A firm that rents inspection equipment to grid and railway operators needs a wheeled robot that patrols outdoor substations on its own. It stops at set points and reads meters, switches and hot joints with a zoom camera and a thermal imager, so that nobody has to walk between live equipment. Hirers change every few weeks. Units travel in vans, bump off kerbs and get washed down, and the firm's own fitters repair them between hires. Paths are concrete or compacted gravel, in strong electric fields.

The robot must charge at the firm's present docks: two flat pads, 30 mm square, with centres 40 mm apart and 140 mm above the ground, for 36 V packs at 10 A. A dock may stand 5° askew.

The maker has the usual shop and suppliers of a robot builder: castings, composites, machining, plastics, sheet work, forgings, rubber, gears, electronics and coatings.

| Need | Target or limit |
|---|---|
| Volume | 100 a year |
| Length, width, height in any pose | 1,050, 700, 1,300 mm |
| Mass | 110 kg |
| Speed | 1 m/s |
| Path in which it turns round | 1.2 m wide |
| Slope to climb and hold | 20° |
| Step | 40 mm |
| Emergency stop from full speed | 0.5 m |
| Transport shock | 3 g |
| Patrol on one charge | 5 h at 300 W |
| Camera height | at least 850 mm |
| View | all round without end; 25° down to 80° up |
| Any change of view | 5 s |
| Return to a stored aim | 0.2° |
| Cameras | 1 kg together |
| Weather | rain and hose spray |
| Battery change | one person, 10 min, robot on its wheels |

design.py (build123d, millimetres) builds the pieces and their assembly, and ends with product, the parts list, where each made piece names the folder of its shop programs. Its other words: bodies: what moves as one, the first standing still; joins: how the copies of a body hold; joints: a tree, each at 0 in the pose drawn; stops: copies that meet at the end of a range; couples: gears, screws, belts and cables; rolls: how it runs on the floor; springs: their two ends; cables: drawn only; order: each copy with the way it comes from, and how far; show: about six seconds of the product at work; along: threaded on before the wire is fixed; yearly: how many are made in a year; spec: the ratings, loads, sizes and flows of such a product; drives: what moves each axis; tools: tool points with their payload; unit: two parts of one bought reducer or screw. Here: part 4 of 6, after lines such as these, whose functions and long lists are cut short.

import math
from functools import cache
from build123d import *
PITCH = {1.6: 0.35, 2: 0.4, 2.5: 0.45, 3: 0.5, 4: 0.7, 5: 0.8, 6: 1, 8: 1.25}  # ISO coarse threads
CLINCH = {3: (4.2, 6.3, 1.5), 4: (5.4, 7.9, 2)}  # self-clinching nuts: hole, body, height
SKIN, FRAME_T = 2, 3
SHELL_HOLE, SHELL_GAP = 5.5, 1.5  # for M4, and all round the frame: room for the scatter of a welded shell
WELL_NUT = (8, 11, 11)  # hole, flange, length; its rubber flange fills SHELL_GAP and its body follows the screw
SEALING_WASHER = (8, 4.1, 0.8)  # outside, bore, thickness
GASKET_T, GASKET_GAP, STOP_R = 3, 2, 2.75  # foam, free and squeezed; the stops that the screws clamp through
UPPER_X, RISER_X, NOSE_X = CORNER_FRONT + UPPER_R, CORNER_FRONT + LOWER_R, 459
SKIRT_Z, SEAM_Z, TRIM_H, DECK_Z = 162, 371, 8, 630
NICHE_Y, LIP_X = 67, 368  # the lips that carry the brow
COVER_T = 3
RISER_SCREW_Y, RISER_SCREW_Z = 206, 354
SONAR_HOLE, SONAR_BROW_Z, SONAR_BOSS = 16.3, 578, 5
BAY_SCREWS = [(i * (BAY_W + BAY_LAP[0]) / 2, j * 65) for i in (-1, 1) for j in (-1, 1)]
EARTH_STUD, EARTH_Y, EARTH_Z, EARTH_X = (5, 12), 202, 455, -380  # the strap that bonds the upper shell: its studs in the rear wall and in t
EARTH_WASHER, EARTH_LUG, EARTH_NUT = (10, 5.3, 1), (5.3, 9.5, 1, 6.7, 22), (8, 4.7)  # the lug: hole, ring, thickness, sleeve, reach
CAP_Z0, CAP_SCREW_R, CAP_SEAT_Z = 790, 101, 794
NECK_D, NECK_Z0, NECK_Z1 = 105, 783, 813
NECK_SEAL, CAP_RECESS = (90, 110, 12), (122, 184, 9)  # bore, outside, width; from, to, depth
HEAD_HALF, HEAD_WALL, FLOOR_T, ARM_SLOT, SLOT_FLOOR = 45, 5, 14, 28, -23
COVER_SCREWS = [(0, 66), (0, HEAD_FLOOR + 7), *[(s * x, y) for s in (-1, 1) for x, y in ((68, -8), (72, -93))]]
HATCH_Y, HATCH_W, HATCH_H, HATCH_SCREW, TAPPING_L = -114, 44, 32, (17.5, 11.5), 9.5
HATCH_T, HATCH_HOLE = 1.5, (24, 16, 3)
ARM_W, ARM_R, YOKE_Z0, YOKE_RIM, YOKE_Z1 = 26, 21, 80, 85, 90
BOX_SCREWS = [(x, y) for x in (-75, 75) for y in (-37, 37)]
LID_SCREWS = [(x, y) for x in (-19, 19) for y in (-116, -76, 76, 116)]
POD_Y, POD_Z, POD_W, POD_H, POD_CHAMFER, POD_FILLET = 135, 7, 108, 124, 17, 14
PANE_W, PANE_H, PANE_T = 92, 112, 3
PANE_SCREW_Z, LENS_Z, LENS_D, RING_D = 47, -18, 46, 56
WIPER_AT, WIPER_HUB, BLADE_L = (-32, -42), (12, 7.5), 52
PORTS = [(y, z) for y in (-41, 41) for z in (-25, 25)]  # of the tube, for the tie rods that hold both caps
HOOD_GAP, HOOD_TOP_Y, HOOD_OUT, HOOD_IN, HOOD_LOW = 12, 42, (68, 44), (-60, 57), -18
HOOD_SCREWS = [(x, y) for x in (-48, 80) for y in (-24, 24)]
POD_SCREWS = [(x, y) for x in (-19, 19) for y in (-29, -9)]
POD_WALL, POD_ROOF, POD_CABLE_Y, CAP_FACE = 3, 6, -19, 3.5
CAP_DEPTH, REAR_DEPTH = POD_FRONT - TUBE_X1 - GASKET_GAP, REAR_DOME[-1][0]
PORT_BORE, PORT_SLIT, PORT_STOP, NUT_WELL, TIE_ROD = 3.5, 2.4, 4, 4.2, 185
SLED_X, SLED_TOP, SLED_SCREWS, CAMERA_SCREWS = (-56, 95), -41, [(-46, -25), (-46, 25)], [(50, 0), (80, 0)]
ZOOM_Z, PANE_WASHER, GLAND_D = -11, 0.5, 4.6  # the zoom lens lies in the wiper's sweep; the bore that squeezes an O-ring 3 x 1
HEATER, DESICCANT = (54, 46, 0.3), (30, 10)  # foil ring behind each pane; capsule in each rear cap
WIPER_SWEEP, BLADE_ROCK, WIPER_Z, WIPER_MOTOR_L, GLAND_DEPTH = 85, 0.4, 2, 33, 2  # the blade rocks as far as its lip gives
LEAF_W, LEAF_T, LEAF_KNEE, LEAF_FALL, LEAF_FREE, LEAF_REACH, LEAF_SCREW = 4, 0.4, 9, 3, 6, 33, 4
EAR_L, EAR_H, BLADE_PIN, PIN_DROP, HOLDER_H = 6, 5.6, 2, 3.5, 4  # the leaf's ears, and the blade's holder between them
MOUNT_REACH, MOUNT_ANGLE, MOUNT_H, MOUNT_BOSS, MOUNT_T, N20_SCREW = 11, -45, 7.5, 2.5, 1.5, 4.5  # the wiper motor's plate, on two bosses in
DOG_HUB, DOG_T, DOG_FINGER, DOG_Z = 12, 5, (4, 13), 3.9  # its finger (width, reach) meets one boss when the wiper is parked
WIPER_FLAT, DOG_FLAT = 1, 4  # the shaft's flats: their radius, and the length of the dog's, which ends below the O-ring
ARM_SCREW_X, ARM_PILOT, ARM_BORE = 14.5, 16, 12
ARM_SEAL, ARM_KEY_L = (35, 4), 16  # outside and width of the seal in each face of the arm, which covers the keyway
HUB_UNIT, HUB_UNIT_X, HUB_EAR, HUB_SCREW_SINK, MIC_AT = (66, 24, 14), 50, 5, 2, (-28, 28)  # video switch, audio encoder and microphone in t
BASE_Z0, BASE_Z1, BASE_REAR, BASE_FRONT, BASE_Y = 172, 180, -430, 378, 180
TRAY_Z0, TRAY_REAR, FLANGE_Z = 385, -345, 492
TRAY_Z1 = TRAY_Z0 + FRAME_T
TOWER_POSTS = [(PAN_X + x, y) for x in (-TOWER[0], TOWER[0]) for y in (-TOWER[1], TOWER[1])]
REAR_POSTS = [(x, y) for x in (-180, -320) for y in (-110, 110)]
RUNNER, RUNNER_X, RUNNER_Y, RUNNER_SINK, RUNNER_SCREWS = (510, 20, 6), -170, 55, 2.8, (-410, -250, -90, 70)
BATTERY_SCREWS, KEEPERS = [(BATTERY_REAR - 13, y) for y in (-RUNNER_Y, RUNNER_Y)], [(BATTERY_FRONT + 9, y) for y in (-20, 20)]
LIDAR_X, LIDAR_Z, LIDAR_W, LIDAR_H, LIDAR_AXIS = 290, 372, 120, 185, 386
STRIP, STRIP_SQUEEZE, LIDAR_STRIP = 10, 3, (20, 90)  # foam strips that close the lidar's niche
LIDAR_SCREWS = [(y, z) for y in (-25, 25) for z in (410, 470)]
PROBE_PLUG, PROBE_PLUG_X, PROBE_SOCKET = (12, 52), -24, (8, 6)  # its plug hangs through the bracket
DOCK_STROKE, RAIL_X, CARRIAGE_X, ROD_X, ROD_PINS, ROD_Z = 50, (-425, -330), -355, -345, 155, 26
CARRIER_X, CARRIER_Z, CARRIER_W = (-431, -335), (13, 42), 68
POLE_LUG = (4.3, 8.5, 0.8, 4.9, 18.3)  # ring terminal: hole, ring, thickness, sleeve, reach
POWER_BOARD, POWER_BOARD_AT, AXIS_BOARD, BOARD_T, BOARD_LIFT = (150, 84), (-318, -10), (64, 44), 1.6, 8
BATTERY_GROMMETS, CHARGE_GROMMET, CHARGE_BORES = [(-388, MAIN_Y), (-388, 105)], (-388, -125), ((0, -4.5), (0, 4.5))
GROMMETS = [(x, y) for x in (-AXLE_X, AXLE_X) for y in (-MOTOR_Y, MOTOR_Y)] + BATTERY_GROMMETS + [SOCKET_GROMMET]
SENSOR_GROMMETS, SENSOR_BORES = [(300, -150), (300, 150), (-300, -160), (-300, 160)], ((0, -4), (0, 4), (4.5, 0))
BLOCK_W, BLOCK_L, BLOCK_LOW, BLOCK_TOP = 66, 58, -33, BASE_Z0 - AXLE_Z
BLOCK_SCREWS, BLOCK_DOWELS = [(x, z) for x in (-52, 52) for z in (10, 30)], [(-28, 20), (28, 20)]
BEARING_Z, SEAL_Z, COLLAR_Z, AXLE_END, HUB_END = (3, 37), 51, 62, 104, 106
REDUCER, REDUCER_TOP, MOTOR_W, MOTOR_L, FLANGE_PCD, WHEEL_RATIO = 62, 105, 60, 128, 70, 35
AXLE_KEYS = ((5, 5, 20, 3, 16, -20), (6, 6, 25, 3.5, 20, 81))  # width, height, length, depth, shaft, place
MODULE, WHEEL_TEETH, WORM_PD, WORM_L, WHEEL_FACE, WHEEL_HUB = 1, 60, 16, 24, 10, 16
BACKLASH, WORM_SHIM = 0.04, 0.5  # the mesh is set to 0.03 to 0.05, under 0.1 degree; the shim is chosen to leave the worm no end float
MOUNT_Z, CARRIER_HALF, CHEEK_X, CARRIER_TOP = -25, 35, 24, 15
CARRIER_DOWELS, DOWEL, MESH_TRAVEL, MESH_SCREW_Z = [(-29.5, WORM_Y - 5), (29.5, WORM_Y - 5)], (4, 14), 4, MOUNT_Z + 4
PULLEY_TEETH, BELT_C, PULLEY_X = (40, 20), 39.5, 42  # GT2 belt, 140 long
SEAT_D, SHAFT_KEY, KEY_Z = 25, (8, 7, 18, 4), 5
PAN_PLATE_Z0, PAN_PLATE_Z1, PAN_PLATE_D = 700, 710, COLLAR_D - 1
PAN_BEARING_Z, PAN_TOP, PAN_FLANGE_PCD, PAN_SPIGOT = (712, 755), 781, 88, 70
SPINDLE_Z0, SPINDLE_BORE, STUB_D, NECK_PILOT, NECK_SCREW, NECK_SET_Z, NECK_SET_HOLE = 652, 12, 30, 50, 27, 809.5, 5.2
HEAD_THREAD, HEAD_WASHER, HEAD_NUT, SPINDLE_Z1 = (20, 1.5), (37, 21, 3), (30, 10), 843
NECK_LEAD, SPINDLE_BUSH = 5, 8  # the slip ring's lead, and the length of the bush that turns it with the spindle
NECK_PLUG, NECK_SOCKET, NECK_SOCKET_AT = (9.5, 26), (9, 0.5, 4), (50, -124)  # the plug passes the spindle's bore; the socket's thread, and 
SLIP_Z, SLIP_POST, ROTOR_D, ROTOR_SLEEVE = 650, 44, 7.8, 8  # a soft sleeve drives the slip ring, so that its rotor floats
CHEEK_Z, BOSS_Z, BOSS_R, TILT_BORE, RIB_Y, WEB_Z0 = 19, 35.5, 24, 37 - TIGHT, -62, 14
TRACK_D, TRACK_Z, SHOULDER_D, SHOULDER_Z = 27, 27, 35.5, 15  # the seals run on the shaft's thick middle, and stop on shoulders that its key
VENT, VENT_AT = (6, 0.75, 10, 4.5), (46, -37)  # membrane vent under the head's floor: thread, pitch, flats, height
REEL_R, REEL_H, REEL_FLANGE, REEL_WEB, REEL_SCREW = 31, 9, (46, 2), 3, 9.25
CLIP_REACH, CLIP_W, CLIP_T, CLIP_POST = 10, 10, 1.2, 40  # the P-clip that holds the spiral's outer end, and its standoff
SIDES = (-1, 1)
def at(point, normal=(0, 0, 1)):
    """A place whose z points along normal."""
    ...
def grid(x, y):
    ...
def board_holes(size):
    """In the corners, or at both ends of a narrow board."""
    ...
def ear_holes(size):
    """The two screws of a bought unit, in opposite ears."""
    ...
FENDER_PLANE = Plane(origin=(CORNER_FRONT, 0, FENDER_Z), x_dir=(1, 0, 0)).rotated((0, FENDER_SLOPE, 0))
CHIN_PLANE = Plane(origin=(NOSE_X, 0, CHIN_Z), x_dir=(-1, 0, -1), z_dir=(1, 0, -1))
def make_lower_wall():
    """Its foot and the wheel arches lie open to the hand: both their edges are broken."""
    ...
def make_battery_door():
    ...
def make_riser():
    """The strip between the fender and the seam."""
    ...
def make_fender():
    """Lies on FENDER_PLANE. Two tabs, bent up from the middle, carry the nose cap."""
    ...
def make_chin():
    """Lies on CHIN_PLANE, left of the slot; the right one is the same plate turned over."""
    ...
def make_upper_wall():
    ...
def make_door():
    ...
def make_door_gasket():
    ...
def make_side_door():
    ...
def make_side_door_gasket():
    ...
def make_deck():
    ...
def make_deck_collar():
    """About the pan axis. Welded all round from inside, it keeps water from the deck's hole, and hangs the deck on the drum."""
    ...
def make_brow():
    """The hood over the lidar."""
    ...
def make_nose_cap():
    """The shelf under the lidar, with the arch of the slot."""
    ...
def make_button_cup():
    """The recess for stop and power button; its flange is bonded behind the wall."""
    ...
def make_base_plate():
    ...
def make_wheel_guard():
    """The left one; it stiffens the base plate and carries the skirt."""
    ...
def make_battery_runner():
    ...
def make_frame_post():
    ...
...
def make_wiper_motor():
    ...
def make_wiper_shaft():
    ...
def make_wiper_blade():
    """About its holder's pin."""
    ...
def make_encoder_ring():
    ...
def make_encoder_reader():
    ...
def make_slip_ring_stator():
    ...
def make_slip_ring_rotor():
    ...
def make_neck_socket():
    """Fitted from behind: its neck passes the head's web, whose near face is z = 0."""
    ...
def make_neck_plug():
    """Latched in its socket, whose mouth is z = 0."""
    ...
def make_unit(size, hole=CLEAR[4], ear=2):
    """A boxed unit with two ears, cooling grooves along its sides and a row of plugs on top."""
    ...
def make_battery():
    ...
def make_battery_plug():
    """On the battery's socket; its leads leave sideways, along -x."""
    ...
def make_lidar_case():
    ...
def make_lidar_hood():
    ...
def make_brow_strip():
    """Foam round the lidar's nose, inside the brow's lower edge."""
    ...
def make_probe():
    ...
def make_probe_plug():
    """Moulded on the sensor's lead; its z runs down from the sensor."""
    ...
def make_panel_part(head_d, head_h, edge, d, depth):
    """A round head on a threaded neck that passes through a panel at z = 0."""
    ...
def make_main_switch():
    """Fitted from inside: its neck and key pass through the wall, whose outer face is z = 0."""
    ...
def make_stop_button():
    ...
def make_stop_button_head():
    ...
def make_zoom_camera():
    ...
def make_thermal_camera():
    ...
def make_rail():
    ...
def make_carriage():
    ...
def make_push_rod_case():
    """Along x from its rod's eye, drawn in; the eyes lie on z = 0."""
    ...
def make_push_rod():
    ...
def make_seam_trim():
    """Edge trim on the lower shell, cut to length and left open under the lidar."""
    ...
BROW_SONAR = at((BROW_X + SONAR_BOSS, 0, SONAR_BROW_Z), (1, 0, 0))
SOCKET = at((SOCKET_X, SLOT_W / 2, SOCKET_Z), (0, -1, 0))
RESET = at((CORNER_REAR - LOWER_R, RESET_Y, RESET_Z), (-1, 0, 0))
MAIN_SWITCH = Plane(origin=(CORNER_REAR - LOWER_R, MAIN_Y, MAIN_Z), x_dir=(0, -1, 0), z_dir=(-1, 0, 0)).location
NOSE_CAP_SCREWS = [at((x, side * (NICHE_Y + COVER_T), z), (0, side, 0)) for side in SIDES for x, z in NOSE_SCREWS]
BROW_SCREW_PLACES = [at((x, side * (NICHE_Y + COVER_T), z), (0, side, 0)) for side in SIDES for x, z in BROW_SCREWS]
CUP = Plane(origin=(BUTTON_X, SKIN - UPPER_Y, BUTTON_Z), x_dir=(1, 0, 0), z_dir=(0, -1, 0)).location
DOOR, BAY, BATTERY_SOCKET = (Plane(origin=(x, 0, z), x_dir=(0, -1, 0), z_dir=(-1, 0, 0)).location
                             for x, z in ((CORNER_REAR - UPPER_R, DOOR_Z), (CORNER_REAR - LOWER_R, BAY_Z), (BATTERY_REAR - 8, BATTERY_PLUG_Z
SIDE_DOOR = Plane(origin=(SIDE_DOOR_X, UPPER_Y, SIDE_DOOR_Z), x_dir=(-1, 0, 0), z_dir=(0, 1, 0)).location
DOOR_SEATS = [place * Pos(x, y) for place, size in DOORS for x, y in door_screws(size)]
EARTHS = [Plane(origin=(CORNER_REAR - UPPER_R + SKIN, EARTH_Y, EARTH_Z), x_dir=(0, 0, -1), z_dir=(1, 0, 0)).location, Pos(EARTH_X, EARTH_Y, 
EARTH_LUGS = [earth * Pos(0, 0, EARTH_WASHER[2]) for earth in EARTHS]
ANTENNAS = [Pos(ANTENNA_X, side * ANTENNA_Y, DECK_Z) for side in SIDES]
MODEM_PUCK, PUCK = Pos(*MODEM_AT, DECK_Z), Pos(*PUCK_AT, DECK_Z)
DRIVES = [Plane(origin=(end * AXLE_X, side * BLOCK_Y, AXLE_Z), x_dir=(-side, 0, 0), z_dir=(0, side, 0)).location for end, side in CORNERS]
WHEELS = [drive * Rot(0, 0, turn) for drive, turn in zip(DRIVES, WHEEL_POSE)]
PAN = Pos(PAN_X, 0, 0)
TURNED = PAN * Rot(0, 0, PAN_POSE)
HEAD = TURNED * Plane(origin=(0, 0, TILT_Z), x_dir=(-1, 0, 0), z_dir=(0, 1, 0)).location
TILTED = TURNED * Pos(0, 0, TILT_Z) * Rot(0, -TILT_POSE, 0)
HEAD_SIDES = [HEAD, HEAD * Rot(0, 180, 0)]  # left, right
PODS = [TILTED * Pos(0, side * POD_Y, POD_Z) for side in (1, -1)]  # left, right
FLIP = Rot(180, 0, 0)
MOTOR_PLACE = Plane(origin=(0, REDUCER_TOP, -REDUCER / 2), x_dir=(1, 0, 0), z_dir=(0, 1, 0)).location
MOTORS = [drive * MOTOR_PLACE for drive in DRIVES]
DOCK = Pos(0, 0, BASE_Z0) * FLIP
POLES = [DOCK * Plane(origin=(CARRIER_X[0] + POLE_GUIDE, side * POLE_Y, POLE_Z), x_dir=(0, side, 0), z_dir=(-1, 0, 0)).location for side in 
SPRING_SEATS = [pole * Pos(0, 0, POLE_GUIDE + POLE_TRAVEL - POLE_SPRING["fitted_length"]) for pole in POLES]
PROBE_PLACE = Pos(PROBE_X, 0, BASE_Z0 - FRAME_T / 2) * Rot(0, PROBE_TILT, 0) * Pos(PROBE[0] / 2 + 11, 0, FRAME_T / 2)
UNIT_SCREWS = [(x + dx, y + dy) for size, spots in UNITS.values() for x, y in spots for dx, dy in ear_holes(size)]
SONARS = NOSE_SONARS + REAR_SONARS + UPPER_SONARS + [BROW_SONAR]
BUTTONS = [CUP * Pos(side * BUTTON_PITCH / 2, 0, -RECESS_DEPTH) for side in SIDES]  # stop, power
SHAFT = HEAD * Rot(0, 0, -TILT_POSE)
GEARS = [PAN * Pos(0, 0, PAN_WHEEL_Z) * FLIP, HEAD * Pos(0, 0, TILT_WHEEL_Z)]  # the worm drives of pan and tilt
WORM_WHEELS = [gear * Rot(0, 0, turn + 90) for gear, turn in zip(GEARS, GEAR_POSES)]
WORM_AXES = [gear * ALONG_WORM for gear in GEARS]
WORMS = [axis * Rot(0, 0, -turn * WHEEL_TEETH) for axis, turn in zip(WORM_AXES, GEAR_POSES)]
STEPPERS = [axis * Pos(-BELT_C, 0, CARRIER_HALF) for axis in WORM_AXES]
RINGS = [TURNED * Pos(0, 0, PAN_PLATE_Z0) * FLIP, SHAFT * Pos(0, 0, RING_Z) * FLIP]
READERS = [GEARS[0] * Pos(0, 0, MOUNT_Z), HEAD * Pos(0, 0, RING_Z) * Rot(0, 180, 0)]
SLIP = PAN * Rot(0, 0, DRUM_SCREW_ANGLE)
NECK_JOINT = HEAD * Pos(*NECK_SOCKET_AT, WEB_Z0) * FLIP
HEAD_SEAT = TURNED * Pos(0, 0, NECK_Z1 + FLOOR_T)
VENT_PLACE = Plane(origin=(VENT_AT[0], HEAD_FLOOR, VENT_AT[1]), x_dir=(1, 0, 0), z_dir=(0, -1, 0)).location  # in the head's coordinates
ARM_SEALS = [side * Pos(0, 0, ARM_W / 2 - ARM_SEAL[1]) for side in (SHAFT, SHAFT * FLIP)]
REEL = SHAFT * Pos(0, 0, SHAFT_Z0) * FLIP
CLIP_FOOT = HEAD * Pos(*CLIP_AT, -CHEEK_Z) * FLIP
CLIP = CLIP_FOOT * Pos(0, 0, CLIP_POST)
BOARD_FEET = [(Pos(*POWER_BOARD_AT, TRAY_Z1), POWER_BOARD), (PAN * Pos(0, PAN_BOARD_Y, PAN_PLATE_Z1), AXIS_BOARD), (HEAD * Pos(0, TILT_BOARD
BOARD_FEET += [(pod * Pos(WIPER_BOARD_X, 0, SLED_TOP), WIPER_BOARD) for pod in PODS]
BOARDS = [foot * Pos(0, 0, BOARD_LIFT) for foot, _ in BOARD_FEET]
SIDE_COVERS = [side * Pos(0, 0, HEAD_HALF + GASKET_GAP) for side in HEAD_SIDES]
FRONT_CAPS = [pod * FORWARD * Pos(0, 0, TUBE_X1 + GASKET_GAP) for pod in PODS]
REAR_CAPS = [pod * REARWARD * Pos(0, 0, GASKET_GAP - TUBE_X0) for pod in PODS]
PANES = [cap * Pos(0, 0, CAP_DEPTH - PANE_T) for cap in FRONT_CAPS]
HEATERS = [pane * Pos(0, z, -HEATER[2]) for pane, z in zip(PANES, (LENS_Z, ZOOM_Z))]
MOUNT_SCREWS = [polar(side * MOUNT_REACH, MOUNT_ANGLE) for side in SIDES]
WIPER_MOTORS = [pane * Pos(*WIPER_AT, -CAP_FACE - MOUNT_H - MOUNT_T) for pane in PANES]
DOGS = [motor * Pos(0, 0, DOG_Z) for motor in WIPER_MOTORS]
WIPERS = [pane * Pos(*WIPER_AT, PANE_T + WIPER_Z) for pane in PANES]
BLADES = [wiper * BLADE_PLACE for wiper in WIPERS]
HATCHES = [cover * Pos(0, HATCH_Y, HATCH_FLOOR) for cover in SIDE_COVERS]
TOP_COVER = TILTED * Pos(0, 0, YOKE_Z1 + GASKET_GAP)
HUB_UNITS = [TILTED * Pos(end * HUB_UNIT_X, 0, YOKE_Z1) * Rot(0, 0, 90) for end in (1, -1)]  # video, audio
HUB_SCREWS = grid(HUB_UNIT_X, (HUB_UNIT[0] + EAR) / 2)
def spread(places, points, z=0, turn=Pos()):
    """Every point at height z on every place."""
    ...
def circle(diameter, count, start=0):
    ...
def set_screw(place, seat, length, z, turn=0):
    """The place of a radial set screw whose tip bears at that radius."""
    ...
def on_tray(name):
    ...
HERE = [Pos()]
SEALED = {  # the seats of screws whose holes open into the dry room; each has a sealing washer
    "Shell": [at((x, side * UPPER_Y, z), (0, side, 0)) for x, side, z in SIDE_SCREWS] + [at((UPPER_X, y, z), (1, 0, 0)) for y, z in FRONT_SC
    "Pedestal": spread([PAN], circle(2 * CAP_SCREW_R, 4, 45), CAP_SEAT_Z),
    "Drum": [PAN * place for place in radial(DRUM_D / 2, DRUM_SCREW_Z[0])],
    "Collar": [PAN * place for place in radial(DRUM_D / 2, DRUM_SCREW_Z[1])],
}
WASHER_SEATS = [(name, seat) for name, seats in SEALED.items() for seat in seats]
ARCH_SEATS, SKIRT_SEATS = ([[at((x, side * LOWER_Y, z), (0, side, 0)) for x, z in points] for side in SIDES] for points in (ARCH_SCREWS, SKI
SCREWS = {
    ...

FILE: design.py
    "Arm set screw": ("ISO4026 M6x8", [set_screw(TILTED, TRACK_D / 2 - 1, 8, 0, 180)]),
    "Reel screw": ("ISO7380 M3x8", spread([REEL], circle(2 * REEL_SCREW, 2, 90), REEL_WEB)),
    "Clip screw": ("ISO7380 M4x8", spread([CLIP], [(0, 0)], 2 * CLIP_T)),
    "Cover screw": ("ISO4762 M3x12", spread(SIDE_COVERS, COVER_SCREWS, COVER_T)),
    "Hatch screw": (f"TAPPING 2.2x{TAPPING_L}", spread(HATCHES, grid(*HATCH_SCREW), GASKET_GAP + HATCH_T)),
    "Yoke screw": ("ISO4762 M6x20", spread([TILTED], [(-ARM_SCREW_X, 0), (ARM_SCREW_X, 0)], YOKE_Z1)),
    "Pod screw": ("ISO4762 M4x20", spread([TILTED], [(x, side * (POD_Y + y)) for side in (1, -1) for x, y in POD_SCREWS], YOKE_Z1 - 6)),
    "Switch screw": ("ISO7380 M3x12", spread([TILTED], HUB_SCREWS, YOKE_Z0 + HUB_SCREW_SINK, FLIP)),
    "Box screw": ("TAPPING 2.9x13", spread([TILTED], BOX_SCREWS, YOKE_RIM, FLIP)),
    "Lid screw": ("ISO7380 M3x10", spread([TOP_COVER], LID_SCREWS, COVER_T)),
    "Hood screw": ("ISO7380 M4x20", spread(PODS, HOOD_SCREWS, POD_H / 2 + HOOD_GAP + SKIN)),
    "Sled screw": ("ISO7380 M3x8", spread(PODS, SLED_SCREWS, -POD_H / 2, FLIP)),
    "Camera screw": ("ISO4762 M3x8", spread(PODS, CAMERA_SCREWS, SLED_TOP - SKIN, FLIP)),
    "Tie rod": (f"ROD M3x{TIE_ROD}", spread(REAR_CAPS, PORTS, COVER_T + 8)),
    "Pane screw": (f"TAPPING 2.2x{TAPPING_L}", spread(PANES, [(0, PANE_SCREW_Z)], PANE_T + PANE_WASHER)),
    "Wiper motor screw": ("ISO4762 M1.6x3", spread(WIPER_MOTORS, circle(2 * N20_SCREW, 2), MOUNT_T)),
    "Mount screw": ("TAPPING 2.2x6.5", spread(WIPER_MOTORS, MOUNT_SCREWS, 0, FLIP)),
    "Dog screw": ("ISO4026 M2.5x5", [set_screw(dog, WIPER_FLAT, 5, DOG_T / 2, -90) for dog in DOGS]),
    "Leaf screw": ("ISO4762 M1.6x4", spread(WIPERS, circle(2 * LEAF_SCREW, 2), WIPER_HUB[1] + LEAF_T)),
    "Wiper set screw": ("ISO4026 M3x5", [set_screw(wiper, WIPER_FLAT, 5, WIPER_HUB[1] / 2, -90) for wiper in WIPERS]),
}


def screws(name):
    standard, places = SCREWS[name]
    return [place * make_screw(standard) for place in places]


def behind(places, grip):
    """Clinch nuts on the far side of what screws pass through."""
    return [place * Pos(0, 0, -grip) * FLIP for place in places]


def board_feet(k):
    foot, size = BOARD_FEET[k]
    return spread([foot], board_holes(size))


CLINCHED = {  # by thread, then by the sheet that holds them
    4: {"Tray-1": behind(spread(HERE, UNIT_SCREWS, TRAY_Z1), FRAME_T), "Upper wall-1": behind(DOOR_SEATS, SKIN), "Lower wall-1": behind(spread([BAY], BAY_SCREWS), SKIN)},
    3: {"Fender-1": behind(NOSE_CAP_SCREWS, COVER_T + SKIN), "Upper wall-1": behind(BROW_SCREW_PLACES, COVER_T + SKIN), "Tray-1": behind(board_feet(0), FRAME_T),
        "Slip ring bracket-1": spread([SLIP], circle(35, 3), SLIP_Z),
        **{f"Camera sled-{k + 1}": behind(spread([pod], SLED_SCREWS, -POD_H / 2, FLIP), POD_WALL + SKIN) + behind(board_feet(3 + k), SKIN) for k, pod in enumerate(PODS)}},
}
CLINCH_NUTS = {d: [(host, place) for host, places in sheets.items() for place in places] for d, sheets in CLINCHED.items()}
WELL_NUTS = [(host, seat * Pos(0, 0, -SKIN - SHELL_GAP)) for host, seats in (("Tray-1", SEALED["Shell"]), ("Wheel guard-1", ARCH_SEATS[0]), ("Wheel guard-2", ARCH_SEATS[1]), ("Deck collar-1", SEALED["Collar"])) for seat in seats]
AXLE_BEARING, PAN_BEARING, TILT_BEARING, WORM_BEARING = (20, 42, 12), (40, 62, 12), (25, 37, 7), (8, 22, 7)
AXLE_BEARINGS = [drive * Pos(0, 0, z) for drive in DRIVES for z in BEARING_Z]
PAN_BEARINGS = [PAN * Pos(0, 0, z) for z in PAN_BEARING_Z]
TILT_BEARINGS = [side * Pos(0, 0, BOSS_Z - 5.5) for side in HEAD_SIDES]
WORM_BEARINGS = [axis * Pos(0, 0, z) for axis in WORM_AXES for z in (-CHEEK_X - 7, CARRIER_HALF - 7)]
KEY_FLOOR = SEAT_D / 2 - SHAFT_KEY[3]
ARM_KEY = SHAFT * Rot(0, 0, -90) * Pos(TRACK_D / 2 - SHAFT_KEY[3], 0)
SHAFT_KEYS = [wheel * Pos(KEY_FLOOR, 0, KEY_Z) for wheel in WORM_WHEELS] + [TURNED * Pos(STUB_D / 2 - SHAFT_KEY[3], 0, NECK_Z0 + 12)]
CIRCLIPS = [wheel * Pos(0, 0, WHEEL_HUB) for wheel in WORM_WHEELS] + [SHAFT * Pos(0, 0, -BOSS_Z - 1.5) * FLIP]
BULKHEADS = ANTENNAS + [MODEM_PUCK, PUCK]

if __name__ == "__main__":
    assembly = Compound(children=[
        # Frame
        make_base_plate(),  # Base plate-1
        *[Rot(0, 0, turn) * make_wheel_guard() for turn in (180, 0)],  # Wheel guard
        *[Pos(x, y, BASE_Z1) * make_frame_post() for x, y in TOWER_POSTS + REAR_POSTS],  # Frame post
        *[Pos(x, y, TRAY_Z1) * make_tower_post() for x, y in TOWER_POSTS],  # Tower post
        make_tray(),  # Tray-1
        Pos(0, 0, TRAY_Z0 - 2 * GASKET_T) * make_tray_seal(),  # Tray seal-1
        *[Pos(0, side * RISER_SCREW_Y) * make_riser_lug() for side in SIDES],  # Riser lug
        make_probe_bracket(),  # Probe bracket-1
        *[Pos(0, side * RUNNER_Y, BASE_Z1) * make_battery_runner() for side in SIDES],  # Battery runner
        *[Pos(x, y, BASE_Z1) * make_keeper() for x, y in KEEPERS],  # Battery keeper
        # Shells
        make_lower_wall(),  # Lower wall-1
        *[seat * Pos(0, 0, -SKIN - SHELL_GAP) * make_spacer(8, 4.3, SHELL_GAP) for seat in sum(SKIRT_SEATS, [])],  # Skirt pad
        BAY * make_battery_door(),  # Battery door-1
        make_riser(),  # Riser-1
        FENDER_PLANE.location * make_fender(),  # Fender-1
        *[CHIN_PLANE.location * turn * make_chin() for turn in (Pos(), Pos(0, 0, -SKIN) * FLIP)],  # Chin
        make_nose_cap(),  # Nose cap-1
        make_seam_trim(),  # Seam trim-1
        make_upper_wall(),  # Upper wall-1
        make_deck(),  # Deck-1
        PAN * make_deck_collar(),  # Deck collar-1
        DOOR * make_door_gasket(),  # Door gasket-1
        *[place * make_spacer(8, 4.3, GASKET_GAP) for place in DOOR_SEATS],  # Door spacer
        DOOR * Pos(0, 0, GASKET_GAP) * make_door(),  # Door-1
        SIDE_DOOR * make_side_door_gasket(),  # Side door gasket-1
        SIDE_DOOR * Pos(0, 0, GASKET_GAP) * make_side_door(),  # Side door-1
        *[earth * Pos(0, 0, -thickness) * make_disc(*EARTH_STUD) for earth, thickness in zip(EARTHS, (SKIN, FRAME_T))],  # Earth stud
        *[earth * make_spacer(*EARTH_WASHER) for earth in EARTHS],  # Earth washer
        *[lug * make_ring_terminal(*EARTH_LUG) for lug in EARTH_LUGS],  # Earth lug
        *[lug * Pos(0, 0, EARTH_LUG[2]) * make_nut(EARTH_STUD[0], *EARTH_NUT) for lug in EARTH_LUGS],  # Earth nut
        make_brow(),  # Brow-1
        CUP * make_button_cup(),  # Button cup-1
        # Wheel drives
        *[drive * make_bearing_block() for drive in DRIVES],  # Bearing block
        *[drive * at((x, BLOCK_TOP - 8, z), (0, 1, 0)) * make_disc(5, 14) for drive in DRIVES for x, z in BLOCK_DOWELS],  # Block dowel
        *[place * make_outer_ring(*AXLE_BEARING) for place in AXLE_BEARINGS],  # Axle bearing outer
        *[place * make_inner_ring(*AXLE_BEARING) for place in AXLE_BEARINGS],  # Axle bearing inner
        *[drive * Pos(0, 0, BEARING_Z[0] + 12) * make_axle_sleeve() for drive in DRIVES],  # Axle sleeve
        *[drive * Pos(0, 0, BLOCK_L) * FLIP * make_seal(25, 40, 7) for drive in DRIVES],  # Axle seal
        *[wheel * make_axle() for wheel in WHEELS],  # Axle
        *[wheel * Pos(0, 0, BEARING_Z[0] - 1.2) * make_shaft_circlip(19, 1.2, 4, 2.6, 2, 4, 3.6) for wheel in WHEELS],  # Axle circlip
        *[wheel * Pos(8 - AXLE_KEYS[0][3], 0, AXLE_KEYS[0][5]) * make_key(*AXLE_KEYS[0][:3]) for wheel in WHEELS],  # Reducer key
        *[wheel * Pos(10 - AXLE_KEYS[1][3], 0, AXLE_KEYS[1][5]) * make_key(*AXLE_KEYS[1][:3]) for wheel in WHEELS],  # Hub key
        *[wheel * make_hub() for wheel in WHEELS],  # Hub
        *[wheel * Pos(0, 0, HUB_END) * make_hub_cap() for wheel in WHEELS],  # Hub cap
        *[wheel * make_rim() for wheel in WHEELS],  # Rim
        *[wheel * make_tyre() for wheel in WHEELS],  # Tyre
        *[drive * make_reducer_case() for drive in DRIVES],  # Reducer case
        *[wheel * make_reducer_output() for wheel in WHEELS],  # Reducer output
        *[motor * make_reducer_input() for motor in MOTORS],  # Reducer input
        *[motor * make_motor_case() for motor in MOTORS],  # Wheel motor stator
        *[motor * make_motor_rotor() for motor in MOTORS],  # Wheel motor rotor
        # Charging slide
        DOCK * make_rail(),  # Dock rail-1
        DOCK * make_carriage(),  # Dock carriage-1
        DOCK * make_dock_carrier(),  # Dock carrier-1
        *[pole * make_dock_pole() for pole in POLES],  # Dock pole
        *[seat * make_pole_spring() for seat in SPRING_SEATS],  # Pole spring
        *[pole * FLIP * make_spacer(12, 4.3, 1) for pole in POLES],  # Pole washer
        *[pole * FLIP * Pos(0, 0, 1) * make_ring_terminal(*POLE_LUG) for pole in POLES],  # Pole terminal
        DOCK * Pos(ROD_X, 0, ROD_Z) * make_push_rod_case(),  # Push rod case-1
        DOCK * Pos(ROD_X, 0, ROD_Z) * make_push_rod(),  # Push rod-1
        DOCK * Pos(ROD_X + ROD_PINS, 0) * make_spacer(14, 4.3, ROD_Z),  # Anchor spacer-1
        # Electrics and sensors of the body
        make_battery(),  # Battery-1
        BATTERY_SOCKET * make_battery_plug(),  # Battery plug-1
        *on_tray("Servo driver"),  # Servo driver
        *on_tray("Computer"),  # Computer
        *on_tray("Radio"),  # Radio
        *on_tray("Satellite receiver"),  # Satellite receiver
        *on_tray("Modem"),  # Modem
        *on_tray("Network switch"),  # Network switch
        *on_tray("Inertial unit"),  # Inertial unit
        *on_tray("Converter"),  # Converter
        MAIN_SWITCH * make_main_switch(),  # Main switch-1
        *on_tray("Contactor"),  # Contactor
        *on_tray("Precharge unit"),  # Precharge unit
        *on_tray("Safety relay"),  # Safety relay
        *on_tray("Bus block"),  # Bus block
        *on_tray("Charge inlet"),  # Charge inlet
        BOARDS[0] * make_power_board(),  # Power board-1
        *[board * make_axis_board() for board in BOARDS[1:3]],  # Axis board
        *[board * make_wiper_board() for board in BOARDS[3:]],  # Wiper board
        *[foot * Pos(x, y) * make_standoff(3, BOARD_LIFT) for foot, size in BOARD_FEET for x, y in board_holes(size)],  # Board standoff
        *[Pos(x, y, TRAY_Z1) * make_grommet(8, ((0, 0),)) for x, y in GROMMETS],  # Grommet
        *[Pos(x, y, TRAY_Z1) * make_grommet(3, SENSOR_BORES) for x, y in SENSOR_GROMMETS],  # Sensor grommet
        Pos(*CHARGE_GROMMET, TRAY_Z1) * make_grommet(4, CHARGE_BORES),  # Charge grommet-1
        make_lidar_case(),  # Lidar-1
        make_lidar_hood(),  # Lidar window-1
        *[Pos(UPPER_X - SKIN - STRIP_SQUEEZE, side * ((LIDAR_W + LIDAR_STRIP[0]) / 2 - STRIP_SQUEEZE), TRAY_Z0) * make_strip(*LIDAR_STRIP) for side in SIDES],  # Lidar strip
        make_brow_strip(),  # Brow strip-1
        Pos(UPPER_X, 0, DECK_Z - SKIN - STRIP) * make_strip(2 * (NICHE_Y + SKIN), STRIP),  # Deck strip-1
        PROBE_PLACE * make_probe(),  # Ground sensor-1
        PROBE_PLACE * Pos(PROBE_PLUG_X, 0) * FLIP * make_probe_plug(),  # Sensor plug-1
        *[place * make_panel_part(22, 4, 3, 16, 20) for place in SONARS],  # Ultrasonic sensor
        *[place * Pos(0, 0, -4 - (SONAR_BOSS + 5 if place is BROW_SONAR else SKIN)) * make_nut(16, 19, 4) for place in SONARS],  # Sensor nut
        SOCKET * make_panel_part(19, 9, 1, 16, 12),  # Charging socket-1
        RESET * make_panel_part(18, 3, 1, 16, 24),  # Reset button-1
        *[place * Pos(0, 0, -SKIN - 4) * make_nut(16, 19, 4) for place in (SOCKET, RESET)],  # Socket nut
        BUTTONS[0] * make_stop_button(),  # Stop button-1
        BUTTONS[0] * make_stop_button_head(),  # Stop button head-1
        BUTTONS[1] * make_panel_part(28, 14, 3, 22, 36),  # Power button-1
        *[place * make_nut(22, 27, 6) for place in (*[button * Pos(0, 0, -COVER_T - 6) for button in BUTTONS], MAIN_SWITCH)],  # Button nut
        *[place * make_panel_part(66, 41, 9, 16, 14) for place in ANTENNAS],  # Antenna
        MODEM_PUCK * make_panel_part(66, 41, 9, 16, 14),  # Modem antenna-1
        PUCK * make_panel_part(66, 41, 9, 16, 14),  # Satellite antenna-1
        *[place * Pos(0, 0, -SKIN - 4) * make_nut(16, 19, 4) for place in BULKHEADS],  # Antenna nut
        # Pan unit and pedestal
        PAN * make_pan_plate(),  # Pan plate-1
        PAN * make_pan_housing(),  # Pan housing-1
        *[place * make_outer_ring(*PAN_BEARING) for place in PAN_BEARINGS],  # Pan bearing outer
        *[place * make_inner_ring(*PAN_BEARING) for place in PAN_BEARINGS],  # Pan bearing inner
        PAN * Pos(0, 0, PAN_BEARING_Z[0] + 12) * make_pan_sleeve(),  # Pan sleeve-1
        PAN * Pos(0, 0, PAN_BEARING_Z[1] + 12) * make_bore_circlip(65, 2, 7.3, 5.5, 2.5, 8.1),  # Bore circlip-1
        PAN * Pos(0, 0, PAN_TOP) * FLIP * make_seal(45, 62, 8),  # Pan seal-1
        TURNED * make_pan_spindle(),  # Pan spindle-1
        TURNED * Pos(0, 0, PAN_BEARING_Z[0] - 1.75) * make_shaft_circlip(37.5, 1.75, 6, 4.4, 2.5, 5, 5.6),  # Spindle circlip-1
        TURNED * make_neck(),  # Neck-1
        NECK_JOINT * make_neck_socket(),  # Neck socket-1
        NECK_JOINT * make_nut(NECK_SOCKET[0], 11, 2),  # Neck socket nut-1
        NECK_JOINT * Pos(0, 0, NECK_SOCKET[2]) * make_neck_plug(),  # Neck plug-1
        HEAD_SEAT * make_spacer(*HEAD_WASHER),  # Head washer-1
        HEAD_SEAT * Pos(0, 0, HEAD_WASHER[2]) * make_nut(HEAD_THREAD[0], *HEAD_NUT),  # Head nut-1
        TURNED * Pos(0, 0, SPINDLE_Z1 - SPINDLE_BUSH) * make_spacer(SPINDLE_BORE + 0.4, NECK_LEAD, SPINDLE_BUSH),  # Spindle bush-1
        TURNED * Pos(0, 0, SPINDLE_Z0) * make_spacer(SPINDLE_BORE + 0.2, ROTOR_D - 0.2, ROTOR_SLEEVE),  # Rotor sleeve-1
        SLIP * make_slip_ring_bracket(),  # Slip ring bracket-1
        *[place * make_standoff(4, PAN_PLATE_Z0 - SLIP_Z) for place in spread([SLIP], circle(2 * SLIP_POST, 2), PAN_PLATE_Z0, FLIP)],  # Slip ring standoff
        SLIP * Pos(0, 0, SLIP_Z - SKIN) * make_slip_ring_stator(),  # Slip ring stator-1
        SLIP * Pos(0, 0, SLIP_Z - SKIN) * make_slip_ring_rotor(),  # Slip ring rotor-1
        *[place * make_standoff(4, CAP_Z0 - PAN_PLATE_Z1) for place in spread([PAN], circle(2 * CAP_SCREW_R, 4, 45), PAN_PLATE_Z1)],  # Pedestal standoff
        PAN * make_drum(),  # Drum-1
        PAN * make_pedestal_cap(),  # Pedestal cap-1
        PAN * Pos(0, 0, CAP_Z0 + NECK_SEAL[2]) * FLIP * make_seal(*NECK_SEAL),  # Neck seal-1
        PAN * Pos(0, 0, DECK_Z) * make_pedestal_gasket(),  # Pedestal gasket-1
        # Worm drives: pan, tilt
        *[gear * make_worm_carrier() for gear in GEARS],  # Worm carrier

        *[place * make_disc(*DOWEL) for place in spread(GEARS, CARRIER_DOWELS, MOUNT_Z - DOWEL[1] / 2)],  # Carrier dowel
        *[gear * make_motor_plate() for gear in GEARS],  # Motor plate
        *[place * make_outer_ring(*WORM_BEARING) for place in WORM_BEARINGS],  # Worm bearing outer
        *[place * make_inner_ring(*WORM_BEARING) for place in WORM_BEARINGS],  # Worm bearing inner
        *[worm * make_worm() for worm in WORMS],  # Worm
        *[worm * Pos(0, 0, CARRIER_HALF - 7 - WORM_SHIM) * make_spacer(14, 8.05, WORM_SHIM) for worm in WORMS],  # Worm shim
        *[wheel * make_worm_wheel() for wheel in WORM_WHEELS],  # Worm wheel
        *[place * make_key(*SHAFT_KEY[:3]) for place in SHAFT_KEYS],  # Shaft key
        *[place * make_shaft_circlip(23.9, 1.2, 4.4, 3, 2, 4, 4.2) for place in CIRCLIPS],  # Wheel circlip
        *[worm * Pos(0, 0, PULLEY_X) * make_pulley(PULLEY_TEETH[0], 8) for worm in WORMS],  # Worm pulley
        *[stepper * Pos(0, 0, PULLEY_X - CARRIER_HALF) * make_pulley(PULLEY_TEETH[1], 5) for stepper in STEPPERS],  # Motor pulley
        *[axis * Pos(0, 0, PULLEY_X + 8.5) * make_belt() for axis in WORM_AXES],  # Belt
        *[stepper * make_stepper_case() for stepper in STEPPERS],  # Stepper
        *[stepper * make_stepper_shaft() for stepper in STEPPERS],  # Stepper shaft
        *[ring * make_encoder_ring() for ring in RINGS],  # Encoder ring
        *[reader * make_encoder_reader() for reader in READERS],  # Encoder reader
        # Head
        HEAD * make_head_housing(),  # Head housing-1
        HEAD * VENT_PLACE * make_vent(),  # Vent-1
        *[side * Pos(0, 0, HEAD_HALF) * make_cover_gasket() for side in HEAD_SIDES],  # Cover gasket
        *[cover * make_side_cover() for cover in SIDE_COVERS],  # Side cover
        *[place * make_hatch_gasket() for place in HATCHES],  # Hatch gasket
        *[place * Pos(0, 0, GASKET_GAP) * make_hatch() for place in HATCHES],  # Hatch
        *[side * Pos(0, 0, SHOULDER_Z) * make_seal(TRACK_D, 37, 7) for side in HEAD_SIDES],  # Tilt seal
        *[place * make_outer_ring(*TILT_BEARING, 40) for place in TILT_BEARINGS],  # Tilt bearing outer
        *[place * make_inner_ring(*TILT_BEARING) for place in TILT_BEARINGS],  # Tilt bearing inner
        SHAFT * make_tilt_shaft(),  # Tilt shaft-1
        TILTED * make_tilt_arm(),  # Tilt arm-1
        ARM_KEY * make_key(*SHAFT_KEY[:2], ARM_KEY_L),  # Arm key-1
        *[place * make_seal(TRACK_D, *ARM_SEAL) for place in ARM_SEALS],  # Arm seal
        REEL * make_cable_reel(),  # Cable reel-1
        CLIP_FOOT * make_standoff(4, CLIP_POST),  # Clip standoff-1
        CLIP * make_cable_clip(),  # Cable clip-1
        TILTED * make_yoke(),  # Yoke-1
        TILTED * Pos(0, 0, YOKE_Z1) * make_box_gasket(),  # Box gasket-1
        TOP_COVER * make_top_cover(),  # Top cover-1
        HUB_UNITS[0] * make_unit(HUB_UNIT, 3, HUB_EAR),  # Video switch-1
        HUB_UNITS[1] * make_unit(HUB_UNIT, 3, HUB_EAR),  # Audio encoder-1
        TILTED * Pos(*MIC_AT, YOKE_Z1 - 4) * make_disc(9.7, 6.7),  # Microphone-1
        # Pods: left, right
        PODS[0] * make_left_tube(),  # Left tube-1
        PODS[1] * make_right_tube(),  # Right tube-1
        PODS[0] * make_left_hood(),  # Left hood-1
        PODS[1] * make_right_hood(),  # Right hood-1
        *[pod * Pos(0, side * POD_CABLE_Y, POD_H / 2 - POD_ROOF) * make_spacer(10.4, 4, POD_ROOF) for pod, side in zip(PODS, (1, -1))],  # Cable bush
        *[place * make_spacer(8, 4.3, HOOD_GAP) for place in spread(PODS, HOOD_SCREWS, POD_H / 2)],  # Hood spacer
        *[cap * Pos(0, 0, -GASKET_GAP) * make_pod_gasket() for cap in FRONT_CAPS + REAR_CAPS],  # Pod gasket
        *[cap * make_front_cap() for cap in FRONT_CAPS],  # Front cap
        *[cap * make_rear_cap() for cap in REAR_CAPS],  # Rear cap
        *[place * make_insert() for place in spread(FRONT_CAPS, PORTS, -GASKET_GAP, FLIP)],  # Cap insert
        *[place * make_spacer(7, 3.2, 0.5) for place in spread(REAR_CAPS, PORTS, COVER_T)],  # Tie washer
        *[place * make_lock_nut() for place in spread(REAR_CAPS, PORTS, COVER_T + 0.5)],  # Tie nut
        *[cap * Pos(0, 0, REAR_DEPTH - COVER_T - DESICCANT[1]) * make_disc(*DESICCANT) for cap in REAR_CAPS],  # Desiccant
        *[pod * make_camera_sled() for pod in PODS],  # Camera sled
        PODS[0] * make_thermal_camera(),  # Thermal camera-1
        PODS[1] * make_zoom_camera(),  # Zoom camera-1
        PANES[0] * make_thermal_bezel(),  # Thermal bezel-1
        PANES[0] * Pos(0, LENS_Z) * make_lens_ring(),  # Lens ring-1
        PANES[0] * Pos(0, LENS_Z, 1) * make_disc(LENS_D + 4, PANE_T - 1),  # Germanium window-1
        PANES[1] * make_window(),  # Window-1
        *[place * make_spacer(*HEATER) for place in HEATERS],  # Window heater
        *[pane * Pos(0, PANE_SCREW_Z, PANE_T) * make_spacer(5, 2.4, PANE_WASHER) for pane in PANES],  # Pane washer
        *[pane * Pos(*WIPER_AT, GLAND_DEPTH - CAP_FACE - 0.6) * make_o_ring(3, 1) for pane in PANES],  # Wiper seal
        *[place * make_wiper_mount() for place in WIPER_MOTORS],  # Wiper mount
        *[place * make_wiper_motor() for place in WIPER_MOTORS],  # Wiper motor
        *[place * Rot(0, 0, -90) * make_wiper_shaft() for place in WIPER_MOTORS],  # Wiper shaft
        *[place * make_wiper_dog() for place in DOGS],  # Wiper dog
        *[wiper * make_wiper_hub() for wiper in WIPERS],  # Wiper hub
        *[wiper * make_wiper_arm() for wiper in WIPERS],  # Wiper arm
        *[blade * Plane.XZ.location * Pos(0, 0, -5) * make_disc(BLADE_PIN, 10) for blade in BLADES],  # Blade pin
        *[blade * make_blade_holder() for blade in BLADES],  # Blade holder
        *[blade * make_wiper_blade() for blade in BLADES],  # Wiper blade
        # Screws, their washers and nuts
        *[seat * make_spacer(*SEALING_WASHER) for _, seat in WASHER_SEATS],  # Sealing washer
        *[place * make_clinch_nut(4) for _, place in CLINCH_NUTS[4]],  # Clinch nut M4
        *[place * make_clinch_nut(3) for _, place in CLINCH_NUTS[3]],  # Clinch nut M3
        *[place * make_well_nut() for _, place in WELL_NUTS],  # Well nut
        *screws("Reducer screw"),  # Reducer screw
        *screws("Motor screw"),  # Motor screw
        *screws("Block screw"),  # Block screw
        *screws("Axle screw"),  # Axle screw
        *screws("Wheel screw"),  # Wheel screw
        *screws("Guard screw"),  # Guard screw
        *screws("Runner screw"),  # Runner screw
        *screws("Battery screw"),  # Battery screw
        *screws("Battery door screw"),  # Battery door screw
        *screws("Post screw"),  # Post screw
        *screws("Tray screw"),  # Tray screw
        *screws("Tower stud"),  # Tower stud
        *screws("Tower screw"),  # Tower screw
        *screws("Rail screw"),  # Rail screw
        *screws("Carriage screw"),  # Carriage screw
        *screws("Rod screw"),  # Rod screw
        *screws("Anchor screw"),  # Anchor screw
        *screws("Pole screw"),  # Pole screw
        *screws("Bracket screw"),  # Bracket screw
        *screws("Probe screw"),  # Probe screw
        *screws("Lug screw"),  # Lug screw
        *screws("Unit screw"),  # Unit screw
        *screws("Lidar screw"),  # Lidar screw
        *screws("Lidar rim screw"),  # Lidar rim screw
        *screws("Skirt screw"),  # Skirt screw
        *screws("Arch screw"),  # Arch screw
        *screws("Riser screw"),  # Riser screw
        *screws("Shell screw"),  # Shell screw
        *screws("Door screw"),  # Door screw
        *screws("Nose screw"),  # Nose screw
        *screws("Brow screw"),  # Brow screw
        *screws("Board screw"),  # Board screw
        *screws("Pan housing screw"),  # Pan housing screw
        *screws("Pan carrier screw"),  # Pan carrier screw
        *screws("Tilt carrier screw"),  # Tilt carrier screw
        *screws("Mesh screw"),  # Mesh screw
        *screws("Plate screw"),  # Plate screw
        *screws("Stepper screw"),  # Stepper screw
        *screws("Worm pulley screw"),  # Worm pulley screw
        *screws("Motor pulley screw"),  # Motor pulley screw
        *screws("Ring screw"),  # Ring screw
        *screws("Reader screw"),  # Reader screw
        *screws("Slip ring screw"),  # Slip ring screw
        *screws("Slip bracket screw"),  # Slip bracket screw
        *screws("Drum screw"),  # Drum screw
        *screws("Collar screw"),  # Collar screw
        *screws("Pedestal screw"),  # Pedestal screw
        *screws("Neck screw"),  # Neck screw
        *screws("Neck set screw"),  # Neck set screw
        *screws("Arm set screw"),  # Arm set screw
        *screws("Reel screw"),  # Reel screw
        *screws("Clip screw"),  # Clip screw
        *screws("Cover screw"),  # Cover screw
        *screws("Hatch screw"),  # Hatch screw
        *screws("Yoke screw"),  # Yoke screw
        *screws("Pod screw"),  # Pod screw
        *screws("Switch screw"),  # Switch screw
        *screws("Box screw"),  # Box screw
        *screws("Lid screw"),  # Lid screw
        *screws("Hood screw"),  # Hood screw
        *screws("Sled screw"),  # Sled screw
        *screws("Camera screw"),  # Camera screw
        *screws("Tie rod"),  # Tie rod
        *screws("Pane screw"),  # Pane screw
        *screws("Wiper motor screw"),  # Wiper motor screw
        *screws("Mount screw"),  # Mount screw
        *screws("Dog screw"),  # Dog screw
        *screws("Leaf screw"),  # Leaf screw
        *screws("Wiper set screw"),  # Wiper set screw
    ])


# ---------------------------------------------------------------- product
def copies(name, count, batch=0):
    """The names of count copies, of that batch."""
    return [f"{name}-{batch * count + k + 1}" for k in range(count)]


def point(place, x=0, y=0, z=0):
    return [round(v, 3) for v in (place * Pos(x, y, z)).position]


def way(place, x=0, y=0, z=1):
    return [round(v, 5) for v in (place * Pos(x, y, z)).position - place.position]


def made(material, finish, **more):
    return {"material": material, "finish": finish, **more}


def bought(name, material, finish, grams, threads=(), **more):
    return {"bought": name, "material": material, "finish": finish, "grams": grams, **({"threads": list(threads)} if threads else {}), **more}


def thread(d, place, depth, male=False, pitch=None):
    """A thread that runs down from a place."""
    return {"male": male, "d": d, "pitch": pitch or PITCH[d], "from": point(place), "to": point(place, z=-depth)}


def bearing(name, title, grams):
    return {f"{name} bearing {ring}": bought(title, "bearing steel 100Cr6", "ground steel", grams * share) for ring, share in (("outer", 0.7), ("inner", 0.3))}


def standoff(d, length, grams):
    return bought(f"hexagon standoff M{d}x{length}, male and female", "brass C360", "nickel", grams, [thread(d, Pos(), 6, True), thread(d, Pos(0, 0, length), min(length - 1, 10))])


def panel(name, material, finish, grams, d, depth):
    return bought(name, material, finish, grams, [thread(d, Pos(), depth, True, 1 if d == 16 else 1.5)])


def panel_nut(d, height):
    pitch = 1 if d == 16 else 1.5
    return bought(f"panel nut M{d}x{pitch}", "brass C360", "nickel", 4, [thread(d, Pos(0, 0, height), height, False, pitch)])


WHITE, SHEET, BAR, SHAFT_STEEL = "#f1f1ee paint", "aluminium 5052-H32", "aluminium 6061-T6", "alloy steel 42CrMo4"
REDUCER_NAME = f"right-angle planetary reducer 60, {WHEEL_RATIO} to 1, hollow output 16, 45 N m"
MOTOR_NAME = "brushless servo motor 60, 36 V 200 W 3000 rpm 0.64 N m, with 24 V spring brake of 0.6 N m and encoder, IP65"
STEPPER_NAME = "two-phase hybrid stepper, 42 mm flange, 1.7 A, 0.42 N m, with plug"
ENCODER_NAME = "absolute ring encoder with sealed read head, 5 V, SSI, for a 25 mm shaft, 16 bit"
SLIP_NAME, RAIL_NAME = "capsule slip ring 22, 18 circuits of 2 A with Ethernet, sheathed rotor lead of 5", "stainless profile rail and carriage miniature 12, with wipers, 95 long"
ROD_NAME, WIPER_NAME = "linear actuator 24 V 150 N, stroke 50, 10 mm/s, with limit switches, IP65", "micro metal gear motor N20, 12 V, 30 rpm, encoder, long shaft with two flats"
LIDAR_NAME, STOP_NAME = "planar lidar 190 deg, 80 m, 24 V 22 W, IP67", "sealed mushroom emergency stop switch, 22 mm, latching, two opening contacts, IP65"
BATTERY_NAME = "lithium iron phosphate battery 36 V 50 Ah with protection board, thermistor, charge counter on CAN and 80 A fuse, in a sealed case with handle and sealed plug, IP67"
NECK_JOINT_NAME = "push-pull circular connector size 0, 10 poles of 2 A and earthed shell, panel socket and plug"
CAMERA_THREADS = [thread(3, at((x, y, SLED_TOP), (0, 0, -1)), 7) for x, y in CAMERA_SCREWS]
HUB_THREADS = [thread(3, Pos(x, y, HUB_EAR), HUB_EAR) for x, y in ear_holes(HUB_UNIT)]

MADE = {
    **{name: made(SHEET, WHITE) for name in ("Lower wall", "Riser", "Fender", "Chin", "Upper wall", "Deck", "Deck collar", "Door", "Battery door", "Drum", "Hatch")},
    **{name: made(SHEET, WHITE, inside="black paint") for name in ("Left hood", "Right hood")},
    **{name: made("PA12", WHITE) for name in ("Nose cap", "Brow", "Button cup", "Top cover")},
    **{name: made("ASA", "#f1f1ee plastic") for name in ("Side cover", "Front cap", "Rear cap")},
    **{name: made(BAR, WHITE) for name in ("Pedestal cap", "Neck", "Head housing", "Tilt arm", "Yoke")},
    **{name: made("aluminium 6063-T6", WHITE) for name in ("Left tube", "Right tube")},
    **{name: made(SHEET, "aluminium") for name in ("Tray", "Motor plate", "Slip ring bracket", "Camera sled", "Wiper mount")},
    **{name: made(BAR, "aluminium") for name in ("Frame post", "Tower post", "Riser lug", "Axle sleeve", "Hub", "Hub cap", "Rim", "Pan plate", "Pan housing", "Pan sleeve", "Worm carrier", "Lens ring")},
    **{name: made(BAR, "black paint") for name in ("Base plate", "Bearing block", "Wiper hub", "Blade holder")},
    **{name: made(SHEET, "black paint") for name in ("Wheel guard", "Probe bracket", "Thermal bezel")},
    **{name: made("stainless steel 303", "stainless steel") for name in ("Axle", "Pan spindle", "Tilt shaft")},
    **{name: made("foam", "black rubber") for name in ("Pedestal gasket", "Door gasket", "Tray seal")},  # closed-cell EPDM
    **{name: made("foam", "#dcdcd8 plastic") for name in ("Cover gasket", "Hatch gasket", "Box gasket", "Pod gasket")},
    **{name: made("FR4", "green") for name in ("Power board", "Axis board", "Wiper board")},
    **{name: made("acetal (POM)", "black plastic") for name in ("Dock carrier", "Battery runner")},
    "Worm": made(SHAFT_STEEL, "ground steel"),
    "Dock pole": made("brass C360", "silver"),
    "Pole spring": made("stainless steel 304", "stainless steel"),
    "Wiper arm": made("stainless spring steel 301", "blackened steel", flexible=True),
    "Side door": made(SHEET, WHITE),
    "Side door gasket": made("foam", "black rubber"),
    "Cable reel": made("PA12", "white plastic"),
    "Wiper dog": made(BAR, "aluminium"),
}
# The bay below the tray is open and drains, so the units in it are sealed ones.
# A bought unit has the material of its case
BOUGHT = {
    **{name: {"bought": standard, "material": "stainless steel 304", "finish": "stainless steel" if name in ("Axle screw", "Pane screw") else "#55565a steel"} for name, (standard, _) in SCREWS.items()},
    **bearing("Axle", "ball bearing 6004-2RS, 20 x 42 x 12", 69), **bearing("Pan", "ball bearing 6908-2RS, 40 x 62 x 12", 112),
    **bearing("Tilt", "flanged ball bearing F6805-2RS, 25 x 37 x 7", 24), **bearing("Worm", "ball bearing 608-2RS, 8 x 22 x 7", 12),
    **{f"Clinch nut M{d}": {"bought": f"CLINCH M{d}"} for d in CLINCH},
    "Block dowel": {"bought": "ISO2338 5x14"},
    "Carrier dowel": {"bought": f"ISO2338 {DOWEL[0]}x{DOWEL[1]}"},
    "Blade pin": {"bought": f"ISO2338 {BLADE_PIN}x10", "material": "stainless steel 304"},
    "Head washer": {"bought": f"ISO7089 M{HEAD_THREAD[0]}"},
    "Head nut": {"bought": "ISO4035 M{}x{}".format(*HEAD_THREAD)},  # zinc-plated steel, so that it doesn't gall on the spindle; set with thread locker
    "Earth stud": {"bought": "STUD M{}x{}".format(*EARTH_STUD)},
    "Earth nut": {"bought": f"ISO4032 M{EARTH_STUD[0]}", "material": "stainless steel 304"},
    "Earth washer": bought("serrated contact washer DIN 6798 A, M5", "stainless steel 304", "stainless steel", 0.3),
    "Earth lug": bought("ring terminal M5 for 6 mm2", "copper", "tin", 2),
    "Cap insert": {"bought": "INSERT M3x4"},
    "Tie washer": {"bought": "NYLON M3"},
    "Tie nut": {"bought": "ISO10511 M3", "material": "stainless steel 304"},
    "Well nut": bought("rubber well nut M4 with brass thread, for an 8 mm hole", "rubber EPDM", "black rubber", 1.2, [thread(4, Pos(0, 0, 6 - WELL_NUT[2]), 6)]),
    "Skirt pad": bought("self-adhesive rubber washer 4.3 x 8 x 1.5", "rubber EPDM", "black rubber", 0.1),
    "Battery keeper": bought("shoulder screw ISO 7379, 8 x 10, M6", "stainless steel 304", "stainless steel", 11, [thread(6, Pos(), 11, True)]),
    "Pole washer": bought("large washer ISO 7093 M4, 4.3 x 12 x 1", "stainless steel 304", "stainless steel", 0.8),
    "Pole terminal": bought("ring terminal M4 for 2.5 mm2, with glue-lined sleeve", "copper", "tin", 1),
    "Worm shim": bought("shim ring DIN 988 8 x 14 x 0.5", "spring steel", "steel", 0.4),
    "Worm wheel": bought("throated worm wheel, module 1, 60 teeth, right hand, for a single-start worm of 16, bore 25 with keyway", "phosphor bronze", "bronze", 280),
    "Vent": bought("screw-in membrane vent M6x0.75, IP67, 0.3 l/min at 7 kPa", "PA6", "black plastic", 0.6, [thread(VENT[0], Pos(), 7, True, VENT[1])]),
    "Cable clip": bought("nylon P-clip 4 mm, 10 wide, M4", "PA6", "black plastic", 0.6),
    "Spindle bush": bought("slit rubber cable bush for a 12 mm hole, bore 5, 8 long", "rubber EPDM", "black rubber", 0.9),
    "Rotor sleeve": bought("silicone tube 12.2 x 7.6, cut to 8", "silicone", "white plastic", 0.6),
    "Axle seal": bought("rotary shaft seal 25 x 40 x 7, type AS, nbr", "rubber", "black rubber", 12),
    "Pan seal": bought("rotary shaft seal 45 x 62 x 8, type AS, nbr", "rubber", "black rubber", 22),
    "Neck seal": bought("rotary shaft seal 90 x 110 x 12, type AS, nbr", "rubber", "black rubber", 65),
    "Wiper seal": {"bought": "ORING 3x1"},
    "Tilt seal": bought("rotary shaft seal 27 x 37 x 7, type AS, nbr", "rubber", "black rubber", 8),
    "Arm seal": bought("thin shaft seal 27 x 35 x 4, type VC, nbr", "rubber", "black rubber", 3),
    "Axle circlip": bought("shaft circlip DIN 471 20 x 1.2, groove 19 x 1.3", "spring steel", "blackened steel", 1.3),
    "Wheel circlip": bought("shaft circlip DIN 471 25 x 1.2, groove 23.9 x 1.3", "spring steel", "blackened steel", 1.8),
    "Spindle circlip": bought("shaft circlip DIN 471 40 x 1.75, groove 37.5 x 1.85", "spring steel", "blackened steel", 6),
    "Bore circlip": bought("bore circlip DIN 472 62 x 2, groove 65 x 2.15", "spring steel", "blackened steel", 12),
    "Reducer key": bought("parallel key DIN 6885 A 5 x 5 x 20", "steel C45", "steel", 4),
    "Hub key": bought("parallel key DIN 6885 A 6 x 6 x 25", "steel C45", "steel", 7),
    "Shaft key": bought("parallel key DIN 6885 A 8 x 7 x 18", "steel C45", "steel", 7),
    "Arm key": bought("parallel key DIN 6885 A 8 x 7 x 16", "steel C45", "steel", 6),
    "Tyre": bought("solid tyre 250 x 58, block tread", "rubber NR", "black rubber", 1350),
    "Reducer case": bought(REDUCER_NAME, "aluminium A380", "aluminium", 1250, [thread(5, place, 14) for place in spread([Pos(), MOTOR_PLACE], circle(FLANGE_PCD, 4, 45))]),
    "Reducer output": bought(REDUCER_NAME, "steel C45", "steel", 150),
    "Reducer input": bought(REDUCER_NAME, "steel C45", "steel", 200),
    "Wheel motor stator": bought(MOTOR_NAME, "aluminium A380", "black paint", 1100),
    "Wheel motor rotor": bought(MOTOR_NAME, "steel C45", "steel", 350),
    "Dock rail": bought(RAIL_NAME, "stainless steel 420", "ground steel", 62),
    "Dock carriage": bought(RAIL_NAME, "stainless steel 420", "ground steel", 34, [thread(3, Pos(CARRIAGE_X + x, y, CARRIER_Z[0]), 3.5) for x, y in grid(7.5, 10)]),
    "Push rod case": bought(ROD_NAME, "aluminium 6063-T6", "aluminium", 130),
    "Push rod": bought(ROD_NAME, "stainless steel 304", "stainless steel", 35),
    "Anchor spacer": bought("aluminium spacer 4.3 x 14 x 26", BAR, "aluminium", 10),
    "Door spacer": bought("nylon spacer 4.3 x 8 x 2", "PA6", "white plastic", 0.1),
    "Sealing washer": bought("nylon sealing washer 4.1 x 8 x 0.8", "PA6", "black plastic", 0.03),
    "Pane washer": bought("nylon washer 2.4 x 5 x 0.5", "PA6", "white plastic", 0.01),
    "Hood spacer": bought("aluminium spacer 4.3 x 8 x 12", BAR, "aluminium", 1),
    "Battery": bought(BATTERY_NAME, "mild steel S235", "#2d3f5c paint", 17900, [thread(32, BATTERY_SOCKET, 12, False, 1.5)]),
    "Battery plug": bought(BATTERY_NAME, "PBT-GF30", "#d9731a plastic", 100, [thread(32, Pos(), 10, True, 1.5)]),
    "Servo driver": bought("servo driver 36 V, 10 A, 25 A peak, CAN, with quick-stop input, a contact that is closed only while it holds its motor, and terminals that pass the brake through", BAR, "black paint", 260),
    "Computer": bought("fanless industrial computer 24 V 30 W with CAN, RS485, and isolated 24 V inputs and sourcing outputs", BAR, "dark grey paint", 1400),
    "Radio": bought("wireless bridge 5.8 GHz, 24 V 8 W", BAR, "grey paint", 320),
    "Satellite receiver": bought("RTK satellite receiver 24 V 1 W, with antenna feed and RS485", BAR, "grey paint", 70),
    "Modem": bought("radio modem 433 MHz, 24 V 2 W, RS485", BAR, "grey paint", 70),
    "Network switch": bought("Ethernet switch, 5 ports, 24 V 3 W, with passive PoE", BAR, "grey paint", 170),
    "Inertial unit": bought("inertial measurement unit 5 V 0.5 W", BAR, "#c86a1e paint", 55),
    "Converter": bought("DC-DC converter 36 V to 24 V, 240 W, with enable input", BAR, "aluminium", 380),
    "Main switch": bought("battery isolating switch 100 A, 48 V, panel mount M22, IP67, with terminal boots", "PBT-GF30", "#b3202a plastic", 110, [thread(22, Pos(0, 0, 8), SKIN + 8, True, 1.5)]),
    "Contactor": bought("DC contactor 100 A, coil 24 V 3 W, with mirror contact", "PBT-GF30", "black plastic", 230),
    "Precharge unit": bought("precharge unit 36 V, relay and 10 ohm 25 W resistor, with coil output, 24 V 1 W", BAR, "aluminium", 60),
    "Charge inlet": bought("two-input ideal-diode module 60 V, with a 15 A fuse for the poles and a 12 A fuse for the socket", BAR, "aluminium", 80),
    "Safety relay": bought("two-channel safety relay 24 V 2 W, monitored reset, two instant contacts and one delayed 1 s, 6 A", "PC", "#e0b81e plastic", 160),
    "Bus block": bought("fused distribution block 100 A, four 25 A ways, and two of 15 A with their own feed", "PBT-GF30", "grey plastic", 150),
    "Video switch": bought("Ethernet switch module, 4 ports, with 24 V to 12 V 30 W converter", BAR, "black paint", 45, HUB_THREADS),
    "Audio encoder": bought("network audio encoder 12 V 1 W, with microphone bias and preamplifier", BAR, "black paint", 40, HUB_THREADS),
    "Board standoff": standoff(3, BOARD_LIFT, 2),
    "Slip ring standoff": standoff(4, PAN_PLATE_Z0 - SLIP_Z, 17),
    "Pedestal standoff": standoff(4, CAP_Z0 - PAN_PLATE_Z1, 28),
    "Clip standoff": standoff(4, CLIP_POST, 14),
    "Grommet": bought("sealing grommet for a 20 mm hole in 3 mm sheet, one cable of 8", "rubber EPDM", "black rubber", 4),
    "Sensor grommet": bought("sealing grommet for a 20 mm hole in 3 mm sheet, three cables of 3", "rubber EPDM", "black rubber", 4),  # spare bores keep their skin; drawn open
    "Charge grommet": bought("sealing grommet for a 20 mm hole in 3 mm sheet, two cables of 4", "rubber EPDM", "black rubber", 4),
    "Cable bush": bought("slit rubber cable bush for a 10 mm hole, bore 4, 6 long", "rubber EPDM", "black rubber", 0.4),
    "Seam trim": bought("self-adhesive edge trim 6 x 8 for 2 mm sheet", "rubber EPDM", "black rubber", 120),
    "Lidar strip": bought("self-adhesive closed-cell foam strip 10 x 20, cut to 90", "foam", "black rubber", 2),
    "Brow strip": bought("self-adhesive closed-cell foam strip 10 x 10, cut to 272", "foam", "black rubber", 3),
    "Deck strip": bought("self-adhesive closed-cell foam strip 10 x 10, cut to 138", "foam", "black rubber", 2),
    "Lidar": bought(LIDAR_NAME, "aluminium A380", "#d9d9d2 paint", 2900, [thread(6, at((LIDAR_X, y, z), (-1, 0, 0)), 12) for y, z in LIDAR_SCREWS]),
